We sell hardware to drum shops and rehearsal rooms, and need a floor stand that carries one cymbal on an adjustable boom beside a drum kit. Players set it up and pack it away several times a week, without tools.

1. Volume is 20,000 a year. Aim for a works cost of 20 euros or less.
2. It takes cymbals of up to 3 kg with a 12.7 mm centre hole. No metal may touch the cymbal.
3. The cymbal's height adjusts from 1,100 to 1,450 mm, at any boom angle from level to 45 degrees up. The boom angle may go in steps of up to 10 degrees.
4. The cymbal's tilt is stepless, over at least 150 degrees.
5. On a level floor it stays upright with the full cymbal 250 mm out from the column, whichever way the boom points. In use the feet stay inside a circle of 850 mm.
6. With hand screws at 2 N m, every joint holds 1.5 times the rated cymbal's weight.
7. At the same tightness, a push of 300 N down on top of the column must not make it slip.
8. The cymbal comes off and goes on without unscrewing anything, with a thumb force of 25 N at most.
9. The cymbal post and hand screws are M8 x 1.25, so that shops' spares fit.
10. Packed, it goes into a bag 220 mm across and 1,000 mm long.
11. Mass is 4.7 kg at most: five stands and their 1.5 kg case must stay within a 25 kg lift.
12. It has a bright metal finish that stands sweat and damp rooms.

---

**What 2 N m of finger torque buys**

On an M8 screw, 2 N m gives about 2 / (0.2 x 0.008) = 1,250 N. Every joint must live on that, at a cautious friction of 0.15.

The cymbal load is 1.5 x 30 = 45 N. At 250 mm out it puts 11.3 N m on the boom's pivot. The 300 N push, the stand's own weight and a 3 kg cymbal over one leg put about 140 N on the worst foot.

**Reaching 1,450 mm from a 1,000 mm bag**

Two long tubes would each need about 617 mm to reach the height with a level boom, and would pack to about 1,030 mm. Three tubes of 438, 455 and 460 mm pack to about 915 mm. That length counts on stowing the boom inside the column, so the boom's axis crosses the tube's axis and the pivot plate stands to one side. The 12 mm boom drops through a 14 mm passage into the 19.05 mm upper tube. The other tubes are 22.2 and 28.6 mm, all stock sizes.

**Joints that hold by hand**

| Joint | Option that loses | Chosen |
|---|---|---|
| Height | Screw tip on the tube: 2 x 0.15 x 1,250 = 375 N, all on one spot of a 1 mm wall | Hinged jaw with a lever of 1.9: about 720 N, on two pads |
| Boom angle | Flat discs: 1,250 x 0.15 x 0.0185 = 3.5 N m, against 11.3 | 45 radial teeth, in steps of 8 degrees |
| Boom roll | Round bore: 4.2 N m, against 5.5 | Two 80 degree vees: 6.5 N m |
| Tilt | Teeth are not stepless; one pair of faces holds 2.6 N m, against 4.5 | Six interleaved plates with five sliding faces: 13 N m |

The teeth have 30 degree flanks. Even without friction they need 40 N m to push the joint open against 1,250 N.

The boom's cap is a lever too: hinge 18 mm and bolt 15.5 mm either side of the boom, so 1,250 N becomes 2,330 N on the rod. The boom's knurl should add to the 6.5 N m, but I don't count on it.

**Legs that open together**

A collar slides on the base tube and carries three legs. Struts tie the legs to a fixed collar at the tube's foot, so one screw sets all three. Each leg is a pair of 16 x 4 mm bars that straddle the collar's lug and the strut, which puts the rivets in double shear. At the knee the pair sees 140 N x 200 mm = 28 N m, or 85 MPa in each bar. A single bar would see 170 MPa in steel that yields at 235.

The collar carries little of the load: about 60 N under the 300 N push at the working spread, against 375 N of friction. A shoe of 22 x 20 mm spreads the screw's force on the tube, and the base tube has a 1.2 mm wall where the others have 1.0. At full spread the struts rest on sloping floors in the fixed collar. A dimple in the tube stops the collar just before the folded linkage straightens.

**Taking the cymbal off with a thumb**

The nut holds a sliding button with half an M8 thread. A spring draws the thread into the post. Pressing the button 2 mm brings a clear hole over the post, and the nut lifts off. The spring's rate is about 5.1 N/mm, so the force runs from 11 to 21 N. A 12 mm nylon sleeve and two 38 mm felts keep the cymbal off the metal.

**Making 20,000 a year for 20 euros**

The cost aim settles the castings. Sockets, teeth, bolt-head keys and spring pockets come out of the die, where machined joints would need a cut for each. It also gives one wing nut for five places and one spring for four.

| Pieces | Material | Process | What it asks of the shape |
|---|---|---|---|
| Collars, clamp bodies, jaws, boom head, seat and cap, wing nuts, lock wing, shoe | Zinc | Die casting; drill or tap where needed | Draft, cored bosses, few slides |
| Tilter bodies | Zinc | Cast onto boom and post | Groove and knurl on the rods |
| Tubes | Steel S235 | Cut, chamfer, swage into sockets | Sockets that accept stock tolerance |
| Leg bars | Steel S235 | Blank, form, pierce | One thickness, holes clear of bends |
| Struts, friction plates | Steel S235, DC01 | Pierce and blank | Round corners, wide webs |
| Boom | Steel 11SMnPb30 | Cut bar, knurl | Plain rings between three grips |
| Post | Steel C10C | Cold form, roll thread | Plain tip above the thread |
| Liner, bushings, cymbal seat | Nylon PA6 | Injection moulding | Even walls |
| Nut body and lid | ABS | Moulding, ultrasonic weld | Weld ridge on the rim |
| Release button | Acetal | Moulding, then threading | Cored pockets |
| Feet, felts | Rubber, felt | Press moulding, die cutting | Tight slot; 12 mm felt |

Castings, tubes, bars, plates and rods get 15 micrometres of nickel and chromium; only the hidden shoe stays bare. Bolts, washers, rivets and spring pins are bought to standard sizes. The springs are coiled in stainless steel.

**Order of assembly**

1. Cast the tilter bodies on boom and post, then plate.
2. Swage the base tube into the lower clamp body. Slide on the leg collar with its liner and shoe, then swage on the strut collar.
3. Rivet struts and leg bars over nylon washers, push on the feet and fit the lock screw.
4. Swage the middle tube into the upper clamp body and the upper tube into the boom head. Fit bushing, bolt, spring, jaw, hinge pin and wing nut to each clamp.
5. Build the boom clamp and bolt it to the head on the upper tube. Nest the tubes.
6. Screw three plates to each tilter body, comb the packs together and bolt them.
7. Slide in the boom. Add cymbal seat, felts and the welded nut.

**Check against the brief**

1. Cost: not costed yet, which must be done before release. The castings and shared pieces serve it.
2. Cymbal: met once it is seated, **missed** before that. The sleeve is 12 mm in a 12.7 mm hole, between felts. On its way on and off, the cymbal can touch the bare post. Above the sleeve the post must be nylon over a thinner steel core, still threaded M8 x 1.25. How the core holds the nylon has to be worked out, and how well that thread holds the nut has to be tested. The model still has the bare steel post, which must change before release.
3. Height: met. It goes down to about 960 mm with the boom drawn right out at 45 degrees and up to 1,570 mm with it level. Steps are 8 degrees, and the one nearest to level is 2 degrees up.
4. Tilt: stepless, but 150 degrees isn't shown with a cymbal on. The joint alone turns 225 degrees, and a wide cymbal meets the boom sooner. The range has to be worked out for the widest cymbal, which the buyer must name. If it falls short, the moving tilter body must hold the post further from the boom.
5. Upright: met. Between two legs the tipping line is 184 mm out. The cymbal tips with 30 x 0.066 = 2.0 N m, and the stand resists with at least 45 x 0.149 = 6.7 N m. The feet span about 760 mm, or 830 at full spread.
6. Joints at 45 N: to be tested. Boom roll is tightest, 6.5 N m against 5.5.
7. 300 N push: to be tested. The height clamps calculate at 720 N.
8. Release: to be tested. The spring asks for 21 N at most, and friction in the track and on the thread adds to it.
9. M8 x 1.25: met.
10. Bag: met, about 190 mm across and 915 mm long.
11. Mass: met by the model's volumes, 4.60 kg, to be confirmed on the scales because castings vary. The six leg bars alone are about 1.3 kg. A 1.0 mm base tube would save only 0.06 kg, and the lock screw would dent it sooner. The short boom does more: one 200 mm longer adds 0.18 kg, at 0.89 kg a metre, and misses with 4.78 kg.
12. Finish: to be tested.

Weak spots:

- A hard upward pull can cam the half thread open. This isn't settled, and it matters because a cymbal tilted past vertical hangs on the nut. The thread's hold has to be worked out against 45 N, and if it is less, the button needs a catch.
- The boom must be drawn out before it swings past about 50 degrees.
- Zinc creeps under steady load, so a stand left set up needs its nuts nipped up.
- The lock screw can start to dent the base tube at an estimated 3.2 N m.
- The bushings have only 0.1 mm of play in their seats, so some will go in tight.

**A boom long enough to tip the stand**

Drawn right out and level, a 460 mm boom needs a leg beneath it, or the stand tips and can come down on someone: the cymbal tips with 30 x 0.391 = 11.7 N m against 5.8. So the boom is 260 mm long, which still puts the cymbal 297 mm out with the boom level and the post upright. With 22 mm of tail behind the pivot, and 137 mm added by the tilter and a post leaning outward, a 3 kg cymbal is at most 260 - 22 + 137 = 375 mm out, and between two legs it tips with 30 x 0.191 = 5.7 N m.

Against that stands the stand's own 45 N. The boom is 0.23 kg at 108 mm, and tilter, post and nut are 0.40 kg at about 290 mm. They draw the centre of the 4.60 kg about 31 mm out, and I allow 35 mm for the hand screws on that side. That leaves 184 - 35 = 149 mm, or 6.7 N m. A margin of 1.0 N m is so small that it has to be tried. Nothing in the model halts the boom at 22 mm of tail yet, and about 27 mm further out the stand tips, so the boom must get a stop.

design.py (build123d, millimetres) builds the pieces and their assembly, and ends with product, the parts list, where each made piece names the folder of its shop programs. Its other words: bodies: what moves as one, the first standing still; joins: how the copies of a body hold; joints: a tree, each at 0 in the pose drawn; stops: copies that meet at the end of a range; loops: pins that close a linkage; followers: pushed along until they touch; springs: their two ends; order: each copy with the way it comes from, and how far; show: about six seconds of the product at work; set: formed after fitting; carries: the load of its use; yearly: how many are made in a year; spec: the ratings, loads, sizes and flows of such a product; turn: leaves its place by turning. Part 1 of 2:

FILE: design.py
"""Boom cymbal stand: folding tripod, three tubes, toothed boom joint, plate tilter and push-button nut."""
from math import acos, atan2, cos, degrees, radians, sin, tan

from build123d import *


# Castings, mouldings and fits
DRAFT, CORE_DRAFT, BUSH_DRAFT, NUT_DRAFT, SEAT_DRAFT = 1.5, 2, 1, 0.5, 0.5
PRESS, PLAY, SLIDE_PLAY, BUSH_PLAY, PLATING = 0.05, 0.2, 0.3, 0.05, 0.07

# Hand screws: M8 x 1.25
M8, PITCH, BOLT_HOLE = 8, 1.25, 9
HEX_FLATS, HEX_HEIGHT, WASHER_D, WASHER_BORE, WASHER_T = 13, 5.3, 16, 8.4, 1.6  # ISO 4017, ISO 7089
CLAMP_BOLT, BOOM_BOLT, LOCK_BOLT, TILTER_BOLT = 50, 35, 25, 40
CUP_D, CUP_H, SQUARE, SQUARE_MAX, SQUARE_H = 20, 4.5, 8, 8.58, 5  # DIN 603
WING_SPAN, WING_HEIGHT, WING_T, HUB_D = 44, 20, 5.5, 16
LOCK_HUB_D, LOCK_HUB_H, LOCK_EMBED = 21, 13, 4
SPRING_D, SPRING_WIRE, SPRING_FITTED, SPRING_FREE, SPRING_POCKET = 11.4, 1.2, 10, 15, 12.4
PIN_D, JAW_PIN, CAP_PIN, KNUCKLE_R = 4, 32, 24, 4.5  # ISO 8752 spring pins

# Tripod pivots: DIN 6791 semi-tubular rivets, set snug on M5 nylon washers
RIVET_D, RIVET_HEAD, RIVET_DOME, RIVET_BORE, RIVET_HOLLOW, RIVET_ROLL = 5, 9.5, 1.7, 3.5, 1.5, 1.1
HIP_RIVET, KNEE_RIVET, FORK_RIVET = 20, 16, 16  # lengths before setting
NYLON_D, NYLON_BORE, NYLON_T, WAVE_T, WAVE_GAP = 10, 5.3, 1, 0.5, 0.7  # a DIN 137 wave washer presses in the fork's cast slot

# Tubes
BASE_D, MIDDLE_D, UPPER_D = 28.6, 22.2, 19.05
BASE_LENGTH, MIDDLE_LENGTH, UPPER_LENGTH, BASE_WALL, TUBE_WALL, TUBE_CHAMFER = 438, 455, 460, 1.2, 1, 0.4
SOCKET, SOCKET_WALL, SOCKET_DRAFT, LEAD_IN, LEAD_ANGLE = 22, 3.3, 0.8, 1.5, 15
DIMPLE_D, DIMPLE_H, FOLDED, FOLD_STOP_ANGLE = 6, 1.5, 121.5, 40

# Tripod
LEG_AZIMUTHS = (90, 210, 330)
BAR_W, BAR_T, BAR_BEND_R, KINK_RADII = 16, 4, 6, [60, 200]
THIGH, SHIN, ANKLE, IN_FOOT = 178, 139, 69, 30
LEG_SLOPE, SHIN_KINK, ANKLE_KINK = 44, 10, -5
LUG_T, STRUT_T, STRUT_W, STRUT_EYE = 6, 3, 13, 15.2
HIP_GAP, KNEE_GAP = LUG_T + 2 * NYLON_T, STRUT_T + 2 * NYLON_T
BAR_OFFSETS = [(-12, HIP_GAP / 2), (15, HIP_GAP / 2), (42, 21), (THIGH - 17, KNEE_GAP / 2), (THIGH + 17, KNEE_GAP / 2), (222, 14.5), (322, 0), (425, 0)]
HIP_R, STRUT_R, STRUT_Z = 40, 27, 70
STRUT_TIP, STRUT_TIP_SLOPE, ELBOW_R = 43, 72, 28
FOOT_H, FOOT_TOP_W, SOLE_W, FOOT_EDGE_R = 50, 21, 37, 7
FOOT_GRIP, SOLE_OFFSET, SOLE_POCKET, SOLE_PITCH = 0.8, -13, 34, 13
FOOT_OUTLINE = [(-13, -8), (-7, -40), (3, -FOOT_H), (43, -FOOT_H), (55, -37), (32, -18), (20, 0), (6, 9)]
COLLAR_R, COLLAR_UP, COLLAR_DOWN, HIP_DROP, LUG_END = 19.5, 12, 13, 6, 49
LOCK_BOSS_D, LOCK_BOSS_END = 17, 35.5
LINER_PLAY, LINER_WALL, LINER_SLIT, LINER_BARB, LINER_END = 0.4, 1.3, 6, 0.6, 1.5
SNAP_ROOM = 0.3  # between the collar's underside and the liner's barb
SHOE_W, SHOE_H, SHOE_BACK, SHOE_PLAY, KEYWAY_WALL, KEYWAY_BRIDGE = 22, 20, 18.3, 0.6, 3.5, 5
STRUT_COLLAR_R, STRUT_COLLAR_H, STRUT_COLLAR_LIP, STRUT_RISE, FORK_END, FORK_W = 18, 21, 2.5, 11, 37, 13
FORK_FLOOR, FORK_RAMP = 3, 20

# Height clamps: (own tube, sliding tube, body radius, the jaw's crown radius, depth of the nut's seat)
LOWER, UPPER = (BASE_D, MIDDLE_D, 18.5, 16, 24), (MIDDLE_D, UPPER_D, 17, 13.5, 19)
CLAMP_H, JAW_Z, WINDOW_H, JAW_H, CLAMP_LUG_H, EAR_R, EAR_OUT, HINGE_OUT = 60, 42, 20, 19.5, 6, 10, 3.5, 5.2
EAR_DEPTH, JAW_DEPTH, JAW_GAP, JAW_CROWN = 15, 14, 2.5, Vector(1.5, -8)
JAW_POCKET_W, JAW_BOSS_D, JAW_FLANKS, WINDOW_FILLET = 8.5, 17.5, (-112, -43), 2
JAW_POCKETS = [(1.5, -2.5, 5), (0, 4, 9), (3, 5, 14)]  # (middle, length more than the tube, depth under the crown)
BUSH_LEAD, BUSH_LEAD_DEPTH = 1, 2
SCAR_POCKET_D, SCAR_POCKET_H, SCAR_ROOM = 4, 3, 0.7
CLAMP_HEX_FLOOR, CLAMP_SPRING_FLOOR, SHOULDER, BUSH_WALL, KEY_W, KEY_H, JAW_RELIEF = 9, 3.5, 3, 1.4, 3, 1.7, 2.5

# Boom joint; depths are measured from the boom's axis along the pivot
BOOM_D, BOOM_LENGTH, PLAIN_TAIL, GRIP_COUNT, GRIP_LENGTH, RING_W = 12, 260, 22, 3, 50, 5  # knurled grips, with plain rings between them
BOOM_CHAMFER, KNURL_TEETH, KNURL_DEPTH, VEE_FLANK, VEE_DEPTH = 1, 24, 0.2, 40, 6.4
DISC_R, HEAD_PLATE, HEAD_BOSS, HEAD_DROP, HEAD_SOCKET_TOP, HEAD_SOCKET_R = 22, 6, 30, 55, 29, 13
HEAD_BOSS_R, HEAD_SHOULDER, FLUTE_L, FLUTE_W, FLUTE_PITCH = 13, -10, 19, 7.5, 11
TEETH, TEETH_AT, TOOTH_ROOT, TOOTH_TIP, TOOTH_FLANK, TEETH_IN, TEETH_OUT = 45, 18, 0.7, 0.5, 30, 15.5, 21.5
CAP_GAP, CAP_T, CAP_BOSS, CAP_BOLT_Y, CAP_HINGE_Y, CAP_KNUCKLE_W, LOBE_R = 1.5, 8, 11, 15.5, -18, 12, 10.5
PIVOT_HEX_FLOOR, PIVOT_SPRING_FLOOR, CAP_HEX_FLOOR, CAP_SPRING_FLOOR, RIM = 12, 16, 7.5, 4, 3.5
CAP_BARREL_R, CAP_POCKET_Y, CAP_POCKET_PITCH, TEETH_LEFT_OUT = 12.3, 11.5, 25, 4

# Tilter: (rod, socket mouth, socket floor), measured from the pivot along the rod
FIXED, MOVING = (BOOM_D, 73, 37), (M8, 54, 28)
TILTER_R, TILTER_OFFSET, TILTER_BACK, TILTER_BOSS, TILTER_SOCKET_R, SOCKET_ROOT, NECK_H = 20, 22, 9, 11, 9, 24, 5
FIXED_NECK = [(-4, 14), (11, -1), (32, 15), (44, 16), (44, 27), (25, 28.5)]
MOVING_NECK = [(-4, 14), (10, -4), (48, 16), (48, 26), (25, 28.5)]
PLATES, PLATE_R, PLATE_T, TAB_W, TAB_R, TAB_ANGLE, TAB_HOLE = 6, 19.5, 0.8, 9, 26, 40, 4.3  # the tab's hole is ISO 273 fine for M4
M4, TAB_SCREW, SCREW_HEAD_D, SCREW_HEAD_H, SPACER_BORE = 4, 12, 8, 3.1, 4.3  # ISO 7045; ISO 7089 washers, as thick as a plate
KNURL, ANCHOR_AT, ANCHOR_W, ANCHOR_DEPTH = 20, 4, 3, 0.6  # the zinc is cast into a groove and a knurl at each rod's end
DISC_RELIEF_D, ROOT_POCKET, WEB_POCKET = 22, (31, TILTER_OFFSET), (31, 10.5)

# Post and cymbal seat
POST_LENGTH, POST_THREAD, POST_TIP, POST_TIP_D = 116, 36, 7, 6
SEAT_STEM, SEAT_STEM_D, SEAT_FLANGE, SEAT_RIM = 28, 15, 3.2, 2
SLEEVE_D, SLEEVE_H, POST_HOLE = 12, 22, 8.4  # passes the standard 1/2 inch cymbal hole
SEAT_WAIST, SEAT_RIBS, SEAT_RIB_W = 8.1, 3, 1  # only the ribs grip the post, lightly
FELT_D = 38
FELT_HOLE = 11.4  # hugs the sleeve
FELT_T = 12  # a steel-rule die cuts no thicker felt

# Quick-release nut
NUT_L, NUT_W, NUT_CORNER, NUT_H, NUT_FLANGE, LID_T = 37, 19, 5.5, 22.5, 3, 2.6
NUT_WALL, LID_PLUG = 2, 1
RIDGE_INSET, RIDGE_H, RIDGE_ANGLE = 1.4, 0.3, 60  # the energy director for the lid's ultrasonic weld
BUTTON_W, BUTTON_TIP = 8, 22.5
SLIDER_W, SLIDER_H, SLIDER_END, SLIDER_CORNER = 13.4, 18, 7, 2
SPIGOT_D, SPIGOT_H = 3, 1.5
BUTTON_TRAVEL, RELEASE_D, OVERTRAVEL = 2, 8.6, 0.6  # the overtravel lets the spring seat the thread whatever the play
BUTTON_POCKETS = [(-10.8, 5, SLIDER_W, -SLIDER_H / 2), (-18.2, 4.5, BUTTON_W, 0)]  # (middle, length, outside width, mouth)
BUTTON_SPRING_D, BUTTON_WIRE, BUTTON_FITTED, BUTTON_FREE = 6.4, 0.8, 9, 11.1

# As set
LOWER_YAW, UPPER_YAW, BOOM_YAW, BOOM_SLOPE, POST_SLOPE = 0, 70, -22, 42, 85
UPPER_CLAMP_Z, PIVOT_Z, BOOM_OUT = 807, 925, 180


def polar(length, angle):
    return Vector(length * cos(radians(angle)), length * sin(radians(angle)))


def slope(depth, angle):
    return depth * tan(radians(angle))


def downward(z):
    """A sketch plane at height z that extrudes toward -z and keeps y."""
    return Plane((0, 0, z), x_dir=(-1, 0, 0), z_dir=(0, 0, -1))


# Worked out
ANKLE_SLOPE = ANKLE_KINK - LEG_SLOPE
BAR_KNEE = Vector(THIGH, 0)
BAR_HEEL = BAR_KNEE + polar(SHIN, SHIN_KINK)
BAR_ANKLE = BAR_HEEL + polar(ANKLE, ANKLE_KINK)
BAR_TIP = BAR_ANKLE + polar(IN_FOOT - BAR_W / 2, ANKLE_KINK)
HIP = Vector(HIP_R, FOOT_H - BAR_ANKLE.rotate(Axis.Z, -LEG_SLOPE).Y)
KNEE = HIP + polar(THIGH, -LEG_SLOPE)
STRUT_ROOT = Vector(STRUT_R, STRUT_Z)
STRUT_ARM = KNEE - polar(STRUT_TIP, STRUT_TIP_SLOPE) - STRUT_ROOT
STRUT_SLOPE = degrees(atan2(STRUT_ARM.Y, STRUT_ARM.X))
STRUT_ELBOW = Vector(STRUT_ARM.length, 0)
STRUT_END = STRUT_ELBOW + polar(STRUT_TIP, STRUT_TIP_SLOPE - STRUT_SLOPE)
BASE_Z = STRUT_Z - STRUT_RISE + STRUT_COLLAR_LIP
LOWER_CLAMP_Z = BASE_Z + BASE_LENGTH - SOCKET
STRUT_SOCKET = STRUT_COLLAR_H - STRUT_COLLAR_LIP
LINER_R = (BASE_D + LINER_PLAY) / 2 + LINER_WALL
LINER_SHIFT = -LINER_PLAY / 2
KEYWAY_DEPTH = COLLAR_UP + SHOE_H / 2 + SLIDE_PLAY
KEYWAY_W = SHOE_W + SLIDE_PLAY + 2 * slope(KEYWAY_DEPTH, DRAFT)
KEYWAY_BACK = SHOE_BACK + SHOE_PLAY + slope(KEYWAY_DEPTH, DRAFT)
BUSH_Z = SOCKET + SHOULDER
HEAD_FACE, SEAT_FACE = TEETH_AT + TOOTH_ROOT, TEETH_AT - TOOTH_ROOT
GRIPS = [PLAIN_TAIL + i * (GRIP_LENGTH + RING_W) for i in range(GRIP_COUNT)]
PACK = PLATES * PLATE_T / 2
NUT_END = NUT_L / 2 - NUT_WALL - 0.5
BUTTON_Z = NUT_FLANGE + SLIDER_H / 2


def hex_pocket(plane, at, depth):
    """Keys a bolt's head; the plane lies in the pocket's mouth and looks in."""
    with BuildPart() as pocket:
        with BuildSketch(plane), Locations(at):
            RegularPolygon((HEX_FLATS + PLAY) / 2 + slope(depth, DRAFT), 6, major_radius=False)
        extrude(amount=depth, taper=DRAFT)
    return pocket.part


def cored(plane, at, d, depth, draft=CORE_DRAFT):
    """A drafted round hole, d across at its floor; the plane lies in its mouth and looks in."""
    return plane * Pos(*at) * Solid.make_cone(d / 2 + slope(depth, draft), d / 2, depth)


def socket_radius(d, above_floor):
    """A socket is cast clear of the largest stock tube."""
    return (d + PLAY) / 2 + slope(above_floor, SOCKET_DRAFT)


def tube_socket(d, depth):  # z runs in from the mouth
    throat = socket_radius(d, depth - LEAD_IN)
    with BuildPart() as socket:
        with BuildSketch(Plane.XZ):
            Polygon((0, 0), (throat + slope(LEAD_IN, LEAD_ANGLE), 0), (throat, LEAD_IN), (socket_radius(d, 0), depth), (0, depth), align=None)
        revolve(axis=Axis.Z)
    return socket.part


def socket_window(d, depth):
    """Takes the tube's dimple, on the socket's +y side."""
    return cored(Plane((0, d / 2 + 2 * SOCKET_WALL, depth / 2), z_dir=(0, -1, 0)), (0, 0), DIMPLE_D, 2 * SOCKET_WALL + 1, 1)


def swage(d, depth):
    """A tube's end, expanded from inside until it fills its socket."""
    with BuildPart() as end:
        with BuildSketch(Plane.XZ):
            Polygon((0, 0), (d / 2, 0), (socket_radius(d, depth - LEAD_IN), LEAD_IN), (socket_radius(d, LEAD_IN), depth - LEAD_IN),
                    (d / 2, depth - TUBE_CHAMFER), (0, depth - TUBE_CHAMFER), align=None)
        revolve(axis=Axis.Z)
    return end.part


def make_tube(d, wall, length, sockets, stops=(), swaged=True):
    """Each socket is (its mouth, its depth). One stroke swages the tube into it and raises a dimple into its window."""
    dimples = [*(mouth * Pos(Z=depth / 2) for mouth, depth in sockets), *stops]
    with BuildPart() as tube:
        for inset, mode in ((0, Mode.ADD), (wall, Mode.SUBTRACT)):
            Cylinder(d / 2 - inset, length, align=(Align.CENTER, Align.CENTER, Align.MIN), mode=mode)
            if mode == Mode.ADD:
                chamfer(tube.edges().filter_by(GeomType.CIRCLE), TUBE_CHAMFER)
            if swaged:
                add([mouth * swage(d - 2 * inset, depth) for mouth, depth in sockets], mode=mode)
                with Locations([at * Rot(X=-90) for at in dimples]):
                    Cylinder(DIMPLE_D / 2 - inset, d / 2 + DIMPLE_H - inset, align=(Align.CENTER, Align.CENTER, Align.MIN), mode=mode)
    return tube.part


def make_base_tube(swaged=True):
    sockets = [(Pos(Z=STRUT_SOCKET) * Rot(X=180), STRUT_SOCKET), (Pos(Z=BASE_LENGTH - SOCKET) * Rot(Z=LOWER_YAW), SOCKET)]
    stop = HIP.Y + HIP_DROP + FOLDED + COLLAR_UP + LINER_END + DIMPLE_D / 2 - BASE_Z  # halts the leg collar short of the legs' dead centre
    return make_tube(BASE_D, BASE_WALL, BASE_LENGTH, sockets, [Pos(Z=stop) * Rot(Z=FOLD_STOP_ANGLE)], swaged)


def make_middle_tube(swaged=True):
    return make_tube(MIDDLE_D, TUBE_WALL, MIDDLE_LENGTH, [(Pos(Z=MIDDLE_LENGTH - SOCKET), SOCKET)], swaged=swaged)


def make_upper_tube(swaged=True):
    return make_tube(UPPER_D, TUBE_WALL, UPPER_LENGTH, [(Pos(Z=UPPER_LENGTH - SOCKET), SOCKET)], swaged=swaged)


def bar_line(side):
    """The leg bar's middle, seen on its edge: two bows, which brace the leg sideways."""
    with BuildLine() as line:
        FilletPolyline([(x, side * (w + BAR_T / 2)) for x, w in BAR_OFFSETS], radius=BAR_BEND_R + BAR_T / 2)
    return line.wire()


def bar_section(side):
    with BuildSketch(Plane.XZ) as section:
        make_face(bar_line(side).offset_2d(BAR_T / 2).edges())
    return section.sketch


def make_leg_bar(side):
    with BuildPart() as bar:
        with BuildSketch():
            with BuildLine():
                FilletPolyline((0, 0), BAR_KNEE, BAR_HEEL, BAR_TIP, radius=KINK_RADII)
                offset(amount=BAR_W / 2)
            make_face()
            with Locations((0, 0), BAR_KNEE):
                Circle((RIVET_D + PLAY) / 2, mode=Mode.SUBTRACT)
        extrude(amount=40, both=True)
        extrude(bar_section(side), amount=40, both=True, mode=Mode.INTERSECT)
    return bar.part


def make_left_leg_bar():
    return make_leg_bar(1)


def make_right_leg_bar():
    return make_leg_bar(-1)


def make_strut():
    with BuildPart() as strut:
        with BuildSketch():
            with BuildLine():
                FilletPolyline((0, 0), STRUT_ELBOW, STRUT_END, radius=ELBOW_R)
                offset(amount=STRUT_W / 2)
            make_face()
            with Locations((0, 0), STRUT_END):
                Circle(STRUT_EYE / 2)
                Circle((RIVET_D + PLAY) / 2, mode=Mode.SUBTRACT)
        extrude(amount=STRUT_T / 2, both=True)
    return strut.part


def foot_slot():  # grips both bar ends
    with BuildPart() as slot:
        with BuildSketch():
            SlotOverall(2 * IN_FOOT, BAR_W - FOOT_GRIP, rotation=ANKLE_SLOPE)
        extrude(amount=BAR_T - FOOT_GRIP / 2, both=True)
    return slot.part


def sole_pockets():
    along = polar(1, ANKLE_SLOPE)
    with BuildPart() as pockets:
        with BuildSketch(Plane(along * (IN_FOOT + 4 + SOLE_POCKET), x_dir=(0, 0, 1), z_dir=-along)), Locations((0, SOLE_OFFSET)), GridLocations(SOLE_PITCH, 0, 2, 1):
            RectangleRounded(8, 18, 3)
        extrude(amount=SOLE_POCKET, taper=CORE_DRAFT)
    return pockets.part


def make_foot():
    with BuildPart() as foot:
        with BuildSketch():
            Polygon(*FOOT_OUTLINE, align=None)
        extrude(amount=SOLE_W, both=True)
        with BuildSketch(Plane.YZ):
            Polygon((-FOOT_H, -SOLE_W / 2), (10, -FOOT_TOP_W / 2), (10, FOOT_TOP_W / 2), (-FOOT_H, SOLE_W / 2), align=None)
        extrude(amount=2 * FOOT_H, both=True, mode=Mode.INTERSECT)
        fillet(foot.edges(), FOOT_EDGE_R)
        add(foot_slot(), mode=Mode.SUBTRACT)
        add(sole_pockets(), mode=Mode.SUBTRACT)
    return foot.part


def shoe_keyway():
    with BuildPart() as keyway:
        with BuildSketch(downward(COLLAR_UP)):
            Rectangle(KEYWAY_W, KEYWAY_BACK, align=(Align.CENTER, Align.MAX))
        extrude(amount=KEYWAY_DEPTH, taper=DRAFT)
    return keyway.part


def make_leg_collar(machined=True):
    with BuildPart() as lug:
        with BuildSketch(Plane.XZ) as side:
            Polygon((LINER_R, 1 - COLLAR_DOWN), (LUG_END - 0.5, -15), (LUG_END, 0), (LUG_END - 0.2, 7), (LINER_R, COLLAR_UP - 1), align=None)
            fillet(side.vertices().sort_by(Axis.X)[2:4], 6)
        extrude(amount=LUG_T, both=True)
        with BuildSketch():
            Rectangle(3 * LUG_END, LUG_T + 2 * slope(HIP_DROP, SEAT_DRAFT))
        extrude(amount=20, both=True, taper=SEAT_DRAFT, mode=Mode.INTERSECT)
        if machined:
            with Locations(Plane.XZ * Pos(HIP_R, -HIP_DROP)):
                Cylinder((RIVET_D + PLAY) / 2, 2 * LUG_T, mode=Mode.SUBTRACT)
    with BuildPart() as collar:
        for plane, height in ((Plane.XY, COLLAR_UP), (downward(0), COLLAR_DOWN)):
            with BuildSketch(plane):
                Circle(COLLAR_R)
            extrude(amount=height, taper=DRAFT)
        fillet([collar.edges().filter_by(GeomType.CIRCLE).sort_by(Axis.Z)[i] for i in (0, -1)], 1)
        for plane, height in ((Plane.XY, COLLAR_UP), (downward(0), COLLAR_DOWN)):
            with BuildSketch(plane):
                RectangleRounded(KEYWAY_W + 2 * KEYWAY_WALL, KEYWAY_BACK + KEYWAY_BRIDGE, KEYWAY_BRIDGE, align=(Align.CENTER, Align.MAX))
            extrude(amount=height, taper=DRAFT)
        with PolarLocations(0, len(LEG_AZIMUTHS), LEG_AZIMUTHS[0]):
            add(lug.part)
        with BuildSketch(Plane.XZ):
            Circle(LOCK_BOSS_D / 2)
        extrude(amount=LOCK_BOSS_END)
        add(cored(downward(COLLAR_UP), (0, 0), 2 * LINER_R, COLLAR_UP, DRAFT), mode=Mode.SUBTRACT)
        add(cored(Plane.XY.offset(-COLLAR_DOWN), (0, 0), 2 * LINER_R, COLLAR_DOWN, DRAFT), mode=Mode.SUBTRACT)
        add(shoe_keyway(), mode=Mode.SUBTRACT)
        if machined:
            with BuildSketch(Plane.XZ):  # M8
                Circle(M8 / 2)
            extrude(amount=LOCK_BOSS_END, mode=Mode.SUBTRACT)
    return collar.part

def make_collar_liner():
    catch = COLLAR_DOWN + SNAP_ROOM
    top, bottom = LINER_R + slope(COLLAR_UP, DRAFT), LINER_R + slope(catch, DRAFT)
    with BuildPart() as liner:
        with BuildSketch(Plane.XZ):
            Polygon((0, -catch - 2 * LINER_END), (bottom - 0.4, -catch - 2 * LINER_END), (bottom + LINER_BARB, -catch - 0.6),
                    (bottom + LINER_BARB, -catch), (bottom, -catch), (LINER_R, 0), (top, COLLAR_UP), (top + LINER_END, COLLAR_UP),
                    (top + LINER_END, COLLAR_UP + LINER_END), (0, COLLAR_UP + LINER_END), align=None)
        revolve(axis=Axis.Z)
        with BuildSketch(Plane.XZ.offset(KEYWAY_BACK)):  # the shoe's window
            RectangleRounded(SHOE_W + SHOE_PLAY, SHOE_H + SHOE_PLAY, 1.5)
        extrude(amount=-SHOE_W * 2 / 3, taper=BUSH_DRAFT, mode=Mode.SUBTRACT)
        with Locations((0, 0, COLLAR_UP)):  # a lid over the keyway
            Box(KEYWAY_W + 1, KEYWAY_BACK + 0.5, LINER_END, align=(Align.CENTER, Align.MAX, Align.MIN))
        with BuildSketch():
            with Locations((0, LINER_SHIFT)):  # the back lies on the tube, and the play is at the shoe
                Circle((BASE_D + LINER_PLAY) / 2)
            Polygon((0, 0), (LINER_SLIT, BASE_D), (-LINER_SLIT, BASE_D), align=None)
        extrude(amount=2 * COLLAR_DOWN, both=True, mode=Mode.SUBTRACT)
    return liner.part

def make_pressure_shoe():  # spreads the lock bolt's force on the tube
    with BuildPart() as shoe:
        with BuildSketch(downward(SHOE_BACK)):
            RectangleRounded(SHOE_W, SHOE_H, 1.5)
        extrude(amount=SHOE_W / 2, taper=BUSH_DRAFT)
        with Locations((0, 0, -PLAY / 2)):  # a little flatter than the tube, so that the load spreads from the middle outward
            Cylinder((BASE_D + PLAY) / 2, 2 * SHOE_H, rotation=(90, 0, 0), mode=Mode.SUBTRACT)
    return shoe.part


STRUT_MOUTH = Pos(Z=STRUT_COLLAR_H) * Rot(X=180)


def make_strut_collar(machined=True):
    stop = STRUT_RISE + slope(FORK_END - STRUT_R, FORK_RAMP) - STRUT_W / 2 / cos(radians(FORK_RAMP))
    with BuildPart() as fork:
        with BuildSketch(Plane.XZ) as side:
            Polygon((BASE_D / 2, 0), (FORK_END + 0.2, 0), (FORK_END - 0.3, STRUT_COLLAR_H - 1.5), (BASE_D / 2, STRUT_COLLAR_H - 1.5), align=None)
            fillet(side.vertices().sort_by(Axis.X)[2], 9)
        extrude(amount=FORK_W, both=True)
        with BuildSketch():
            Rectangle(3 * FORK_END, FORK_W + 2 * slope(STRUT_RISE, SEAT_DRAFT))
        extrude(amount=STRUT_COLLAR_H, taper=SEAT_DRAFT, mode=Mode.INTERSECT)
        with BuildPart(mode=Mode.SUBTRACT):  # the slot's floor rises to stop the strut at full spread
            with BuildSketch(Plane.XZ):
                Polygon((0, FORK_FLOOR), (STRUT_R + 3, FORK_FLOOR), (FORK_END - 2.5, stop - slope(2.5, FORK_RAMP)),
                        (FORK_END + 2, stop + slope(2, FORK_RAMP)), (FORK_END + 2, STRUT_COLLAR_H), (0, STRUT_COLLAR_H), align=None)
            extrude(amount=FORK_W, both=True)
            with BuildSketch(downward(STRUT_COLLAR_H)), Locations((0, (WAVE_GAP - NYLON_T) / 2)):
                Rectangle(3 * FORK_END, NYLON_T + STRUT_T + WAVE_GAP + 2 * slope(STRUT_COLLAR_H - STRUT_RISE, SEAT_DRAFT))
            extrude(amount=STRUT_COLLAR_H, taper=SEAT_DRAFT, mode=Mode.INTERSECT)
        if machined:
            with Locations(Plane.XZ * Pos(STRUT_R, STRUT_RISE)):
                Cylinder((RIVET_D + PLAY) / 2, 2 * FORK_W, mode=Mode.SUBTRACT)
    with BuildPart() as collar:
        with BuildSketch():
            Circle(STRUT_COLLAR_R + 0.3)
        extrude(amount=STRUT_COLLAR_H, taper=DRAFT)
        fillet(collar.edges().sort_by(Axis.Z)[-1], 1)
        with PolarLocations(0, len(LEG_AZIMUTHS), LEG_AZIMUTHS[0]):
            add(fork.part)
        add(cored(downward(STRUT_COLLAR_H), (0, 0), BASE_D - 4, STRUT_COLLAR_H), mode=Mode.SUBTRACT)
        add([STRUT_MOUTH * room(BASE_D, STRUT_SOCKET) for room in (tube_socket, socket_window)], mode=Mode.SUBTRACT)
    return collar.part


def bushing_seat(inner, gap=0):
    """The bushing's outside: a slim cone with a key at the back."""
    height = CLAMP_H - BUSH_Z
    with BuildPart() as seat:
        add(cored(downward(CLAMP_H), (0, 0), inner + 2 * BUSH_WALL + 2 * gap, height, BUSH_DRAFT))
        with BuildSketch(downward(CLAMP_H)):
            Polygon((-KEY_W / 2 - gap - 1, inner / 2), (KEY_W / 2 + gap + 1, inner / 2), (KEY_W / 2 + gap, inner / 2 + BUSH_WALL + KEY_H + gap),
                    (-KEY_W / 2 - gap, inner / 2 + BUSH_WALL + KEY_H + gap), align=None)
        extrude(amount=CLAMP_LUG_H, taper=DRAFT)
    return seat.part


def scar_pocket(inner):  # in the seat's wall, where the key brings the bushing's gate scar
    rim = inner / 2 + BUSH_WALL + slope(CLAMP_H - BUSH_Z, BUSH_DRAFT)
    return Pos(X=rim + SCAR_ROOM - SCAR_POCKET_D / 2) * cored(downward(CLAMP_H), (0, 0), SCAR_POCKET_D, SCAR_POCKET_H)


def shoulder_hole(inner):
    """Passes the sliding tube between the socket and the bushing's seat."""
    return cored(Plane.XY, (0, 0), inner + 1, BUSH_Z, 1)


def clamp_window(height):
    with BuildPart() as window:
        with BuildSketch(Plane((0, -2 * EAR_R, JAW_Z), x_dir=(1, 0, 0), z_dir=(0, 1, 0))):
            Rectangle(80, height + 2 * slope(2 * EAR_R, DRAFT))
        extrude(amount=2 * EAR_R, taper=DRAFT)
        fillet(window.faces().sort_by(Axis.Y)[-1].edges().filter_by(Axis.X), WINDOW_FILLET)
    return window.part


def make_clamp_body(size, machined=True):
    tube, inner, radius, *_ = size
    bolt, hinge = (-radius - EAR_OUT, 0), radius + HINGE_OUT
    back = Plane((0, 0, JAW_Z), x_dir=(1, 0, 0), z_dir=(0, 1, 0))
    front = Plane((0, EAR_DEPTH, JAW_Z), x_dir=(1, 0, 0), z_dir=(0, -1, 0))
    with BuildPart() as lugs:
        with BuildSketch():
            SlotOverall(2 * (hinge + KNUCKLE_R), 2 * KNUCKLE_R + 1)
        extrude(amount=CLAMP_H)
        with BuildSketch(back), Locations((hinge, 0)), GridLocations(0, WINDOW_H + CLAMP_LUG_H, 1, 2):
            Rectangle(2 * radius, CLAMP_LUG_H)
        extrude(amount=KNUCKLE_R + 1, both=True, taper=DRAFT, mode=Mode.INTERSECT)
    with BuildPart() as body:
        with BuildSketch(Plane.XZ) as side:
            Polygon((0, 0), (tube / 2 + SOCKET_WALL, 0), (radius, BUSH_Z), (radius, JAW_Z + WINDOW_H / 2 + 1), (radius - 0.5, CLAMP_H), (0, CLAMP_H), align=None)
            fillet(side.vertices().sort_by(Axis.X)[2:4], 1)
        revolve(axis=Axis.Z)
        add(clamp_window(WINDOW_H), mode=Mode.SUBTRACT)
        add(lugs.part)
        with BuildPart() as ear:
            with BuildSketch(back), Locations((bolt[0] - EAR_R, 0)):
                RectangleRounded(2 * EAR_R + 5, 2 * EAR_R, EAR_R - 2, align=(Align.MIN, Align.CENTER))
            extrude(amount=EAR_DEPTH, taper=DRAFT)
            fillet(ear.edges().group_by(Axis.Y)[-1], 1)
        add(hex_pocket(front, bolt, EAR_DEPTH - CLAMP_HEX_FLOOR), mode=Mode.SUBTRACT)
        add(cored(back, bolt, SPRING_POCKET, CLAMP_SPRING_FLOOR), mode=Mode.SUBTRACT)
        add(cored(back, bolt, BOLT_HOLE - 0.6, CLAMP_HEX_FLOOR), mode=Mode.SUBTRACT)
        add([bushing_seat(inner, BUSH_PLAY), scar_pocket(inner)], mode=Mode.SUBTRACT)
        add(shoulder_hole(inner), mode=Mode.SUBTRACT)
        add([tube_socket(tube, SOCKET), socket_window(tube, SOCKET)], mode=Mode.SUBTRACT)
        if machined:
            with Locations((hinge, 0, CLAMP_H)):
                Hole(PIN_D / 2, CLAMP_H)
    return body.part


def make_lower_clamp_body(machined=True):
    return make_clamp_body(LOWER, machined)


def make_upper_clamp_body(machined=True):
    return make_clamp_body(UPPER, machined)


def jaw_channel(inner, crown):  # cores the crown out in steps
    with BuildPart() as channel:
        for x, more, web in JAW_POCKETS:
            with BuildSketch(Plane.XZ), Locations((x, 0)):
                RectangleRounded(inner + more, JAW_POCKET_W, 3)
            extrude(amount=crown - JAW_CROWN.Y - web, taper=DRAFT)
    return channel.part


def make_clamp_jaw(size, machined=True):
    _, inner, radius, crown, seat = size
    bolt, hinge, grip = -radius - EAR_OUT, radius + HINGE_OUT, (inner + PLATING) / 2
    with BuildPart() as jaw:
        with BuildSketch():
            with Locations(JAW_CROWN):  # deepest where the bolt bends it most, and without a notch from there to either end
                Circle(crown)
            Polygon((bolt - EAR_R, 0), (bolt - EAR_R, -JAW_DEPTH), (bolt, -JAW_DEPTH), *(JAW_CROWN + polar(crown, angle) for angle in JAW_FLANKS),
                    Vector(hinge, 0) + polar(KNUCKLE_R, JAW_FLANKS[1]), (hinge, 0), align=None)
            with Locations((0, -JAW_GAP)):
                Rectangle(80, 40, align=(Align.CENTER, Align.MIN), mode=Mode.SUBTRACT)
            with Locations((hinge, 0)):
                Circle(KNUCKLE_R)
                Polygon((-KNUCKLE_R, 0), (-KNUCKLE_R - 0.2, -JAW_GAP - 0.5), (0, -JAW_GAP - 0.5), (0, 0), align=None)
        extrude(amount=JAW_H / 2, both=True)
        with BuildSketch(Plane.XZ), Locations((bolt + 35, 0)):
            SlotCenterToCenter(70, JAW_H)
        extrude(amount=2 * radius, both=True, taper=DRAFT, mode=Mode.INTERSECT)
        add(cored(Plane.XZ.offset(JAW_DEPTH - 1), (bolt, 0), JAW_BOSS_D, seat - JAW_DEPTH + 1, DRAFT))  # lifts the wings a finger's room off the crown
        with BuildSketch(Plane.XZ) as pads:  # two pads grip the tube
            Polygon((0, -JAW_H), (grip, -JAW_H), (grip, -4.5), (grip + JAW_RELIEF, -3), (grip + JAW_RELIEF, 3), (grip, 4.5), (grip, JAW_H), (0, JAW_H), align=None)
            fillet(pads.vertices().group_by(Axis.X)[-1], 1)
        revolve(axis=Axis.Z, mode=Mode.SUBTRACT)
        add(jaw_channel(inner, crown), mode=Mode.SUBTRACT)
        add(cored(Plane.XZ, (bolt, 0), SPRING_POCKET, SPRING_FITTED - CLAMP_SPRING_FLOOR), mode=Mode.SUBTRACT)
        add(cored(Plane.XZ.offset(seat).reverse(), (bolt, 0), BOLT_HOLE, seat - SPRING_FITTED + CLAMP_SPRING_FLOOR), mode=Mode.SUBTRACT)
        if machined:
            with Locations((hinge, 0, JAW_H)):
                Hole((PIN_D + PLAY) / 2, 2 * JAW_H)
    return jaw.part


def make_lower_jaw(machined=True):
    return make_clamp_jaw(LOWER, machined)


def make_upper_jaw(machined=True):
    return make_clamp_jaw(UPPER, machined)


def bushing_bore(inner):
    """With a funnel that catches the tube's end."""
    bore = (inner + SLIDE_PLAY) / 2
    with BuildPart() as hole:
        with BuildSketch(Plane.XZ):
            Polygon((0, BUSH_Z), (bore, BUSH_Z), (bore, CLAMP_H - BUSH_LEAD_DEPTH), (bore + BUSH_LEAD, CLAMP_H), (0, CLAMP_H), align=None)
        revolve(axis=Axis.Z)
    return hole.part


def make_bushing(inner):
    with BuildPart() as bushing:
        add(bushing_seat(inner))
        add([bushing_bore(inner), clamp_window(WINDOW_H)], mode=Mode.SUBTRACT)
    return bushing.part


def make_lower_bushing():
    return make_bushing(MIDDLE_D)


def make_upper_bushing():
    return make_bushing(UPPER_D)


def tooth_ring(face, angles):
    """Radial teeth that stand on the height face and point to -z; tooth and gap are equal on the pitch plane."""
    flank = slope(TOOTH_ROOT, TOOTH_FLANK)
    inside, outside = (slope(r, 90 / TEETH) + flank for r in (TEETH_IN, TEETH_OUT))
    with BuildPart() as tooth:
        with BuildSketch(downward(face)):
            Polygon((-TEETH_IN, -inside), (-TEETH_IN, inside), (-TEETH_OUT, outside), (-TEETH_OUT, -outside), align=None)
        extrude(amount=TOOTH_ROOT + TOOTH_TIP, taper=TOOTH_FLANK)
    return [Rot(Z=angle) * tooth.part for angle in angles]


HEAD_MOUTH = Plane((0, -HEAD_DROP, 0), x_dir=(1, 0, 0), z_dir=(0, 1, 0))


def stowing_hole():
    """Lets the boom down into the upper tube."""
    return cored(HEAD_MOUTH, (0, 0), BOOM_D + 2, HEAD_DROP - HEAD_SOCKET_TOP, 1)


def make_boom_head():
    front, half = HEAD_FACE + HEAD_PLATE, HEAD_SOCKET_R + 0.8
    shoulder = polar(DISC_R, HEAD_SHOULDER)
    with BuildPart() as socket:
        with BuildSketch(downward(HEAD_FACE)), Locations((0, -(HEAD_DROP + HEAD_SOCKET_TOP) / 2)):
            Rectangle(2 * half, HEAD_DROP - HEAD_SOCKET_TOP)
        extrude(amount=HEAD_FACE + HEAD_SOCKET_R, taper=DRAFT)
        fillet(socket.faces().sort_by(Axis.Z)[0].edges().filter_by(Axis.Y), HEAD_SOCKET_R - 0.5)
    with BuildPart() as head:
        with BuildSketch(Plane.XY.offset(HEAD_FACE)):
            with BuildLine():
                ThreePointArc(shoulder, (0, DISC_R), (-shoulder.X, shoulder.Y))
                Polyline((-shoulder.X, shoulder.Y), (-half, -HEAD_DROP), (half, -HEAD_DROP), shoulder)
            make_face()
        extrude(amount=HEAD_PLATE, taper=2 * DRAFT)
        fillet(head.edges().group_by(Axis.Z)[-1], 2.5)
        with BuildSketch(Plane.XY.offset(front)):
            Circle(HEAD_BOSS_R)
        extrude(amount=HEAD_BOSS - front, taper=35)
        add(socket.part)
        with BuildSketch(downward(front)), Locations((0, -(HEAD_DROP + HEAD_SOCKET_TOP) / 2)), GridLocations(FLUTE_PITCH, 0, 2, 1):
            SlotOverall(FLUTE_L, FLUTE_W, rotation=90)  # two flutes core out the socket's front
        extrude(amount=front - HEAD_SOCKET_R + 1, taper=CORE_DRAFT, mode=Mode.SUBTRACT)
        add(tooth_ring(HEAD_FACE, [i * 360 / TEETH for i in range(TEETH)]))
        add(cored(Plane.XY.offset(HEAD_FACE), (0, 0), SPRING_POCKET, PIVOT_SPRING_FLOOR + SPRING_FITTED - HEAD_FACE), mode=Mode.SUBTRACT)
        add(cored(Plane.XY.offset(HEAD_FACE), (0, 0), M8 + PLAY, HEAD_BOSS - HEAD_FACE), mode=Mode.SUBTRACT)
        add(stowing_hole(), mode=Mode.SUBTRACT)
        add([HEAD_MOUTH * room(UPPER_D, SOCKET) for room in (tube_socket, socket_window)], mode=Mode.SUBTRACT)
    return head.part


def boom_clamp_outline():
    """A disc drawn out to a lobe round the cap's bolt."""
    angle = 90 - degrees(acos((DISC_R - LOBE_R) / CAP_BOLT_Y))
    disc, lobe = polar(DISC_R, angle), Vector(0, CAP_BOLT_Y) + polar(LOBE_R, angle)
    with BuildSketch() as outline:
        with BuildLine():
            ThreePointArc((-disc.X, disc.Y), (0, -DISC_R), disc)
            Line(disc, lobe)
            ThreePointArc(lobe, (0, CAP_BOLT_Y + LOBE_R), (-lobe.X, lobe.Y))
            Line((-lobe.X, lobe.Y), (-disc.X, disc.Y))
        make_face()
    return outline.sketch


def boom_groove():  # a vee in the seat and one in the cap wedge the knurl against rolling
    widest = (BOOM_D + PLATING) / 2 / cos(radians(VEE_FLANK))
    floor = widest - slope(VEE_DEPTH, VEE_FLANK)
    with BuildPart() as groove:
        with BuildSketch(Plane.YZ):
            Polygon((widest, 0), (floor, VEE_DEPTH), (-floor, VEE_DEPTH), (-widest, 0), (-floor, -VEE_DEPTH), (floor, -VEE_DEPTH), align=None)
        extrude(amount=3 * DISC_R, both=True)
    return groove.part


def make_boom_seat(machined=True):
    top, back, bolt = downward(-CAP_GAP), Plane.XY.offset(-SEAT_FACE), (0, CAP_BOLT_Y)
    with BuildPart() as seat:
        with BuildSketch(back):
            add(boom_clamp_outline())
        extrude(amount=SEAT_FACE - CAP_GAP, taper=DRAFT)
        with BuildPart() as lugs:  # for the cap's hinge
            with BuildSketch(back), Locations((0, CAP_HINGE_Y)):
                Rectangle(CAP_PIN + 1, 2 * KNUCKLE_R + 1.2)
            extrude(amount=SEAT_FACE + CAP_GAP + KNUCKLE_R, taper=DRAFT)
            fillet(lugs.faces().sort_by(Axis.Z)[-1].edges().filter_by(Axis.X), KNUCKLE_R - 0.3)
        with BuildSketch(top), PolarLocations(0, 2):  # cored out
            SlotArc(Edge.make_circle(DISC_R - RIM - 4.3, start_angle=-40, end_angle=40), 6)
        extrude(amount=PIVOT_HEX_FLOOR - CAP_GAP, taper=CORE_DRAFT, mode=Mode.SUBTRACT)
        with BuildSketch(downward(CAP_GAP + KNUCKLE_R)), Locations((0, CAP_HINGE_Y - 1.5)):
            Rectangle(CAP_KNUCKLE_W + 1, 4 * KNUCKLE_R)
        extrude(amount=PIVOT_HEX_FLOOR + CAP_GAP + KNUCKLE_R, taper=DRAFT, mode=Mode.SUBTRACT)
        add(boom_groove(), mode=Mode.SUBTRACT)
        add(hex_pocket(top, (0, 0), PIVOT_HEX_FLOOR - CAP_GAP), mode=Mode.SUBTRACT)
        add(cored(back, (0, 0), SPRING_POCKET, SEAT_FACE - PIVOT_SPRING_FLOOR), mode=Mode.SUBTRACT)
        add(cored(top, (0, 0), M8 + PLAY, SEAT_FACE - CAP_GAP), mode=Mode.SUBTRACT)
        add(hex_pocket(back, bolt, SEAT_FACE - CAP_HEX_FLOOR), mode=Mode.SUBTRACT)
        add(cored(top, bolt, SPRING_POCKET, CAP_SPRING_FLOOR - CAP_GAP), mode=Mode.SUBTRACT)
        add(cored(top, bolt, M8 + PLAY, CAP_HEX_FLOOR - CAP_GAP), mode=Mode.SUBTRACT)
        add(tooth_ring(-SEAT_FACE, [90 + i * 360 / TEETH for i in range(TEETH_LEFT_OUT + 1, TEETH - TEETH_LEFT_OUT)]))
        if machined:
            with Locations((0, CAP_HINGE_Y, CAP_GAP)):
                Cylinder(PIN_D / 2, 2 * CAP_PIN, rotation=(0, 90, 0), mode=Mode.SUBTRACT)
    return seat.part


def make_boom_cap(machined=True):
    face, bolt = Plane.XY.offset(CAP_GAP), (0, CAP_BOLT_Y)
    with BuildPart() as cap:
        with BuildSketch(face) as outline:
            add(boom_clamp_outline())
            with Locations((0, CAP_HINGE_Y + KNUCKLE_R + 1)):
                Rectangle(3 * DISC_R, DISC_R, align=(Align.CENTER, Align.MAX), mode=Mode.SUBTRACT)
            fillet(outline.vertices().group_by(Axis.Y)[0], 4)
        extrude(amount=CAP_T, taper=2 * DRAFT)
        fillet(cap.edges().group_by(Axis.Z)[-1], 2.5)
        with BuildSketch(face), Locations(bolt):
            Circle(LOBE_R - 1.5)
        extrude(amount=CAP_BOSS - CAP_GAP, taper=2 * DRAFT)
        with BuildPart():  # a barrel carries the bolt's force over the boom
            with BuildSketch(face):
                Circle(DISC_R - 1)
            extrude(amount=CAP_BARREL_R, taper=2 * DRAFT)
            Cylinder(CAP_BARREL_R, 3 * DISC_R, rotation=(0, 90, 0), mode=Mode.INTERSECT)
        with BuildPart():  # knuckle
            with BuildSketch(Plane.YZ):
                with Locations((CAP_HINGE_Y, CAP_GAP)):
                    Circle(KNUCKLE_R)
                Polygon((CAP_HINGE_Y, CAP_GAP), (-BOOM_D / 2, CAP_GAP), polar(CAP_BARREL_R - 0.1, 112),
                        Vector(CAP_HINGE_Y, CAP_GAP) + polar(KNUCKLE_R, 112), align=None)
            extrude(amount=CAP_KNUCKLE_W, both=True)
            with BuildSketch(face):
                Rectangle(CAP_KNUCKLE_W, 3 * DISC_R)
            extrude(amount=CAP_BARREL_R, both=True, taper=DRAFT, mode=Mode.INTERSECT)
        with BuildSketch(face), Locations((0, CAP_POCKET_Y)), GridLocations(CAP_POCKET_PITCH, 0, 2, 1):  # cored out
            Circle(2.5)
        extrude(amount=CAP_T - RIM, taper=CORE_DRAFT, mode=Mode.SUBTRACT)
        add(boom_groove(), mode=Mode.SUBTRACT)
        add(cored(face, bolt, SPRING_POCKET, SPRING_FITTED - CAP_SPRING_FLOOR - CAP_GAP), mode=Mode.SUBTRACT)
        add(cored(face, bolt, BOLT_HOLE, CAP_BOSS - CAP_GAP), mode=Mode.SUBTRACT)
        if machined:
            with Locations((0, CAP_HINGE_Y, CAP_GAP)):
                Cylinder((PIN_D + PLAY) / 2, 2 * CAP_PIN, rotation=(0, 90, 0), mode=Mode.SUBTRACT)
    return cap.part


def make_boom(grips=True):
    with BuildPart() as boom:
        Cylinder(BOOM_D / 2, BOOM_LENGTH, align=(Align.CENTER, Align.CENTER, Align.MIN))
        chamfer(boom.edges().filter_by(GeomType.CIRCLE), BOOM_CHAMFER)
        with BuildSketch(Plane.XZ), Locations((BOOM_D / 2, BOOM_LENGTH - ANCHOR_AT)):
            Rectangle(2 * ANCHOR_DEPTH, ANCHOR_W)
        revolve(axis=Axis.Z, mode=Mode.SUBTRACT)
        if grips:
            with BuildSketch(*(Plane.XY.offset(z) for z in GRIPS)), PolarLocations(BOOM_D / 2, KNURL_TEETH, 180 / KNURL_TEETH):
                RegularPolygon(KNURL_DEPTH, 4)
            extrude(amount=GRIP_LENGTH, mode=Mode.SUBTRACT)
    return boom.part


def tilter_rod(size):
    """The boom or the post, as it lies in the die of its tilter body."""
    floor = Pos(size[2], TILTER_OFFSET)
    return floor * Rot(Y=-90) * Pos(Z=-BOOM_LENGTH) * make_boom(grips=False) if size == FIXED else floor * Rot(Y=90) * make_post()

def tab_pocket():
    depth = TILTER_BOSS + PACK
    with BuildPart() as pocket:
        with BuildSketch(Plane.XY.offset(-TILTER_BOSS)), Locations(polar(TAB_R / 2, TAB_ANGLE)):
            SlotCenterToCenter(TAB_R, TAB_W + SHOE_PLAY + 2 * slope(depth, DRAFT), rotation=TAB_ANGLE)
        extrude(amount=depth, taper=DRAFT)
    return pocket.part

def make_tilter_body(size, neck_outline, machined):
    mouth, screw = size[1], polar(TAB_R, TAB_ANGLE)
    with BuildPart() as body:
        with BuildSketch(mode=Mode.PRIVATE) as neck:
            Polygon(*neck_outline, align=None)
            fillet(neck.vertices(), 4.5)
        extrude(neck.sketch, amount=TILTER_BACK - 1, taper=2 * DRAFT)
        extrude(neck.sketch, amount=-NECK_H, taper=2 * DRAFT)
        fillet(body.edges().group_by(Axis.Z)[-1] + body.edges().group_by(Axis.Z)[0], 2)
        with BuildPart() as disc:
            with BuildSketch(Plane.XY.offset(PACK)):
                Circle(TILTER_R)
            extrude(amount=TILTER_BACK - PACK, taper=2 * DRAFT)
            fillet(disc.edges().sort_by(Axis.Z)[-1], 2.5)
        with BuildSketch(Plane.XY.offset(TILTER_BACK)):
            Circle(CUP_D / 2 + 3)
        extrude(amount=TILTER_BOSS - TILTER_BACK, taper=45)
        add(cored(Plane.XY.offset(TILTER_BACK - 1), screw, 2 * M4, TILTER_BOSS - TILTER_BACK + 1, 15))  # boss for the tab screw
        with BuildSketch(Plane.XY.shift_origin((0, TILTER_OFFSET, 0))) as socket:
            Polygon((SOCKET_ROOT, 0), (mouth, 0), (mouth, TILTER_SOCKET_R - 0.5), (SOCKET_ROOT, TILTER_SOCKET_R), align=None)
            fillet(socket.vertices().sort_by(Axis.Y)[-1], TILTER_SOCKET_R - 1)
            fillet(socket.vertices().group_by(Axis.X)[-1].sort_by(Axis.Y)[-1], 1.5)
        revolve(axis=Axis((0, TILTER_OFFSET, 0), (1, 0, 0)))
        add(cored(Plane.XY.offset(-TILTER_BOSS), (0, 0), 2 * TILTER_R + 1, TILTER_BOSS + PACK), mode=Mode.SUBTRACT)  # room for the plates and the other disc
        add([tab_pocket(), tilter_rod(size)], mode=Mode.SUBTRACT)
        add(cored(Plane.XY.offset(PACK), (0, 0), DISC_RELIEF_D, 2, 30), mode=Mode.SUBTRACT)  # the pack is squeezed at its rim
        if size == FIXED:
            with BuildSketch(Plane.XY.offset(PACK)):  # takes the bolt's square
                side = SQUARE_MAX + PLAY + 2 * slope(TILTER_BOSS - PACK, CORE_DRAFT)
                Rectangle(side, side)
            extrude(amount=TILTER_BOSS - PACK, taper=CORE_DRAFT, mode=Mode.SUBTRACT)
            add(cored(Plane.XY.offset(-TILTER_BOSS), ROOT_POCKET, 5.5, TILTER_BOSS + PACK + 1), mode=Mode.SUBTRACT)  # cored out
        else:
            add(cored(Plane.XY.offset(PACK), (0, 0), M8 + PLAY, TILTER_BOSS - PACK), mode=Mode.SUBTRACT)
            with BuildSketch(Plane.XY.offset(-NECK_H)), Locations(WEB_POCKET):  # cored out
                SlotOverall(9, 3.6, rotation=28)
            extrude(amount=NECK_H + PACK + 1, taper=CORE_DRAFT, mode=Mode.SUBTRACT)
        if machined:
            with Locations(Pos(screw) * Pos(Z=TILTER_BOSS)):  # M4
                Hole(M4 / 2, TILTER_BOSS - PACK)
    return body.part


def make_fixed_tilter_body(machined=True):
    return make_tilter_body(FIXED, FIXED_NECK, machined)


def make_moving_tilter_body(machined=True):
    return make_tilter_body(MOVING, MOVING_NECK, machined)


def make_friction_plate():
    with BuildPart() as plate:
        with BuildSketch() as outline:
            Circle(PLATE_R)
            with Locations((TAB_R / 2, 0)):
                SlotCenterToCenter(TAB_R, TAB_W)
            fillet(outline.vertices().filter_by_position(Axis.X, PLATE_R / 2, PLATE_R), 1)
            Circle((M8 + PLAY) / 2, mode=Mode.SUBTRACT)
            with Locations((TAB_R, 0)):
                Circle(TAB_HOLE / 2, mode=Mode.SUBTRACT)
        extrude(amount=PLATE_T / 2, both=True)
    return plate.part


def make_post():
    with BuildPart() as post:  # knurled at the foot, M8 under the plain tip
        with BuildSketch(Plane.XZ):
            Polygon((0, 0), (M8 / 2 - 0.6, 0), (M8 / 2, 1), (M8 / 2, POST_LENGTH - POST_TIP - 1.5), (POST_TIP_D / 2, POST_LENGTH - POST_TIP),
                    (POST_TIP_D / 2, POST_LENGTH - 0.6), (POST_TIP_D / 2 - 0.6, POST_LENGTH), (0, POST_LENGTH), align=None)
            with Locations((M8 / 2, ANCHOR_AT)):
                Rectangle(2 * ANCHOR_DEPTH, ANCHOR_W, mode=Mode.SUBTRACT)
        revolve(axis=Axis.Z)
    return post.part


def make_cymbal_seat():
    top = SEAT_STEM + SEAT_FLANGE
    with BuildPart() as seat:
        with BuildSketch(Plane.XZ) as side:
            Polygon((SEAT_WAIST / 2 + slope(top, SEAT_DRAFT), 0), (SEAT_STEM_D / 2 - 1, 0), (SEAT_STEM_D / 2, SEAT_STEM), (FELT_D / 2 - 0.1, top - SEAT_RIM), (FELT_D / 2, top),
                    (SLEEVE_D / 2, top), (SLEEVE_D / 2 - 0.3, top + SLEEVE_H), (SEAT_WAIST / 2 + slope(SLEEVE_H, SEAT_DRAFT), top + SLEEVE_H), (SEAT_WAIST / 2, top), align=None)
            fillet(side.vertices().filter_by(lambda v: v.Y == SEAT_STEM), 1)
        revolve(axis=Axis.Z)
        with BuildPart(mode=Mode.PRIVATE) as rib:  # just clear of the post at the foot, tight at the top
            with BuildSketch(Plane.XZ):
                Polygon((M8 / 2 + PRESS, 0), (M8 / 2 + 1, 0), (M8 / 2 + 1, top), ((M8 - PRESS) / 2, top), align=None)
            extrude(amount=SEAT_RIB_W / 2, both=True)
        with PolarLocations(0, SEAT_RIBS):
            add(rib.part)
    return seat.part


def make_felt():
    with BuildPart() as felt:
        with BuildSketch():
            Circle(FELT_D / 2)
            Circle(FELT_HOLE / 2, mode=Mode.SUBTRACT)
        extrude(amount=FELT_T)
    return felt.part


def weld_ridge():
    """The energy director on the nut's rim, drawn as moulded: it stands into the lid, and melts away in the weld."""
    seam = RectangleRounded(NUT_L - 2 * RIDGE_INSET, NUT_W - 2 * RIDGE_INSET, NUT_CORNER - RIDGE_INSET).wire()
    half = slope(RIDGE_H, RIDGE_ANGLE / 2)
    with BuildPart() as ridge:
        with BuildSketch(Plane.XZ), Locations((NUT_L / 2 - RIDGE_INSET, 0)):
            Polygon((-half, 0), (half, 0), (0, RIDGE_H), align=None)
        sweep(path=seam)
    return ridge.part


def make_nut_body():
    ridge = Pos(Z=NUT_H) * weld_ridge()
    stop = SLIDER_END + BUTTON_TRAVEL
    with BuildPart() as body:
        with BuildSketch():
            Circle(FELT_D / 2)
        extrude(amount=NUT_FLANGE, taper=DRAFT)
        with BuildSketch():
            RectangleRounded(NUT_L + 0.4, NUT_W + 0.4, NUT_CORNER + 0.2)
        extrude(amount=NUT_H, taper=NUT_DRAFT)
        add(ridge)
        add(cored(downward(NUT_H), (0, 0), POST_HOLE, NUT_H, NUT_DRAFT), mode=Mode.SUBTRACT)
        with BuildSketch(downward(NUT_H)):  # the slider's track
            RectangleRounded(2 * NUT_END + 0.1, SLIDER_W + 0.6, SLIDER_CORNER)
        extrude(amount=NUT_H - NUT_FLANGE, taper=NUT_DRAFT, mode=Mode.SUBTRACT)
        with BuildSketch(downward(NUT_H + RIDGE_H)):  # the button's notch
            Rectangle(NUT_L, BUTTON_W + 0.6, align=(Align.MIN, Align.CENTER))
        extrude(amount=NUT_H + RIDGE_H - BUTTON_Z + SLIDE_PLAY, taper=NUT_DRAFT, mode=Mode.SUBTRACT)
        with BuildSketch(Plane.XY.offset(NUT_FLANGE)), Locations((stop, 0)), GridLocations(0, BUTTON_SPRING_D + 2, 1, 2):  # guide the spring and stop the slider
            Rectangle(NUT_END + 0.5 - stop, 1.4, align=(Align.MIN, Align.CENTER))
        extrude(amount=SLIDER_H / 2 + 1, taper=NUT_DRAFT)
    return body.part


def make_nut_lid():
    with BuildPart() as lid:
        with BuildSketch():
            RectangleRounded(NUT_L, NUT_W, NUT_CORNER)
        extrude(amount=LID_T, taper=DRAFT)
        fillet(lid.edges().group_by(Axis.Z)[-1], 2)
        with BuildSketch(downward(0)):  # locates it for ultrasonic welding
            RectangleRounded(2 * NUT_END - 0.1, SLIDER_W + 0.4, SLIDER_CORNER)
        extrude(amount=LID_PLUG, taper=CORE_DRAFT)
        add(cored(Plane.XY.offset(-LID_PLUG), (0, 0), POST_HOLE, LID_T + LID_PLUG), mode=Mode.SUBTRACT)
    return lid.part


def make_release_button(machined=True):
    with BuildPart() as button:
        for start, end, width, both in ((OVERTRAVEL - NUT_END, SLIDER_END, SLIDER_W, True), (-BUTTON_TIP, 0, BUTTON_W, False)):
            with BuildSketch(), Locations(((start + end) / 2, 0)):
                RectangleRounded(end - start, width, SLIDER_CORNER)
            extrude(amount=SLIDER_H / 2, both=both, taper=1)
        for x, length, width, mouth in BUTTON_POCKETS:  # cored out
            with BuildSketch(Plane.XY.offset(mouth)), Locations((x, 0)):
                RectangleRounded(length, width - 2 * NUT_WALL, 1.5)
            extrude(amount=SLIDER_H / 2 - NUT_WALL - mouth, taper=1, mode=Mode.SUBTRACT)
        add(cored(Plane.YZ.offset(SLIDER_END - 0.5), (0, 0), SPIGOT_D, SPIGOT_H + 0.5, 10))  # the spring's spigot, which takes the gate
        if machined:  # half an M8 thread, and the clear hole that the button brings over the post
            Cylinder(M8 / 2, SLIDER_H, mode=Mode.SUBTRACT)
            with Locations((-BUTTON_TRAVEL, 0)):
                Cylinder(RELEASE_D / 2, SLIDER_H, mode=Mode.SUBTRACT)
    return button.part
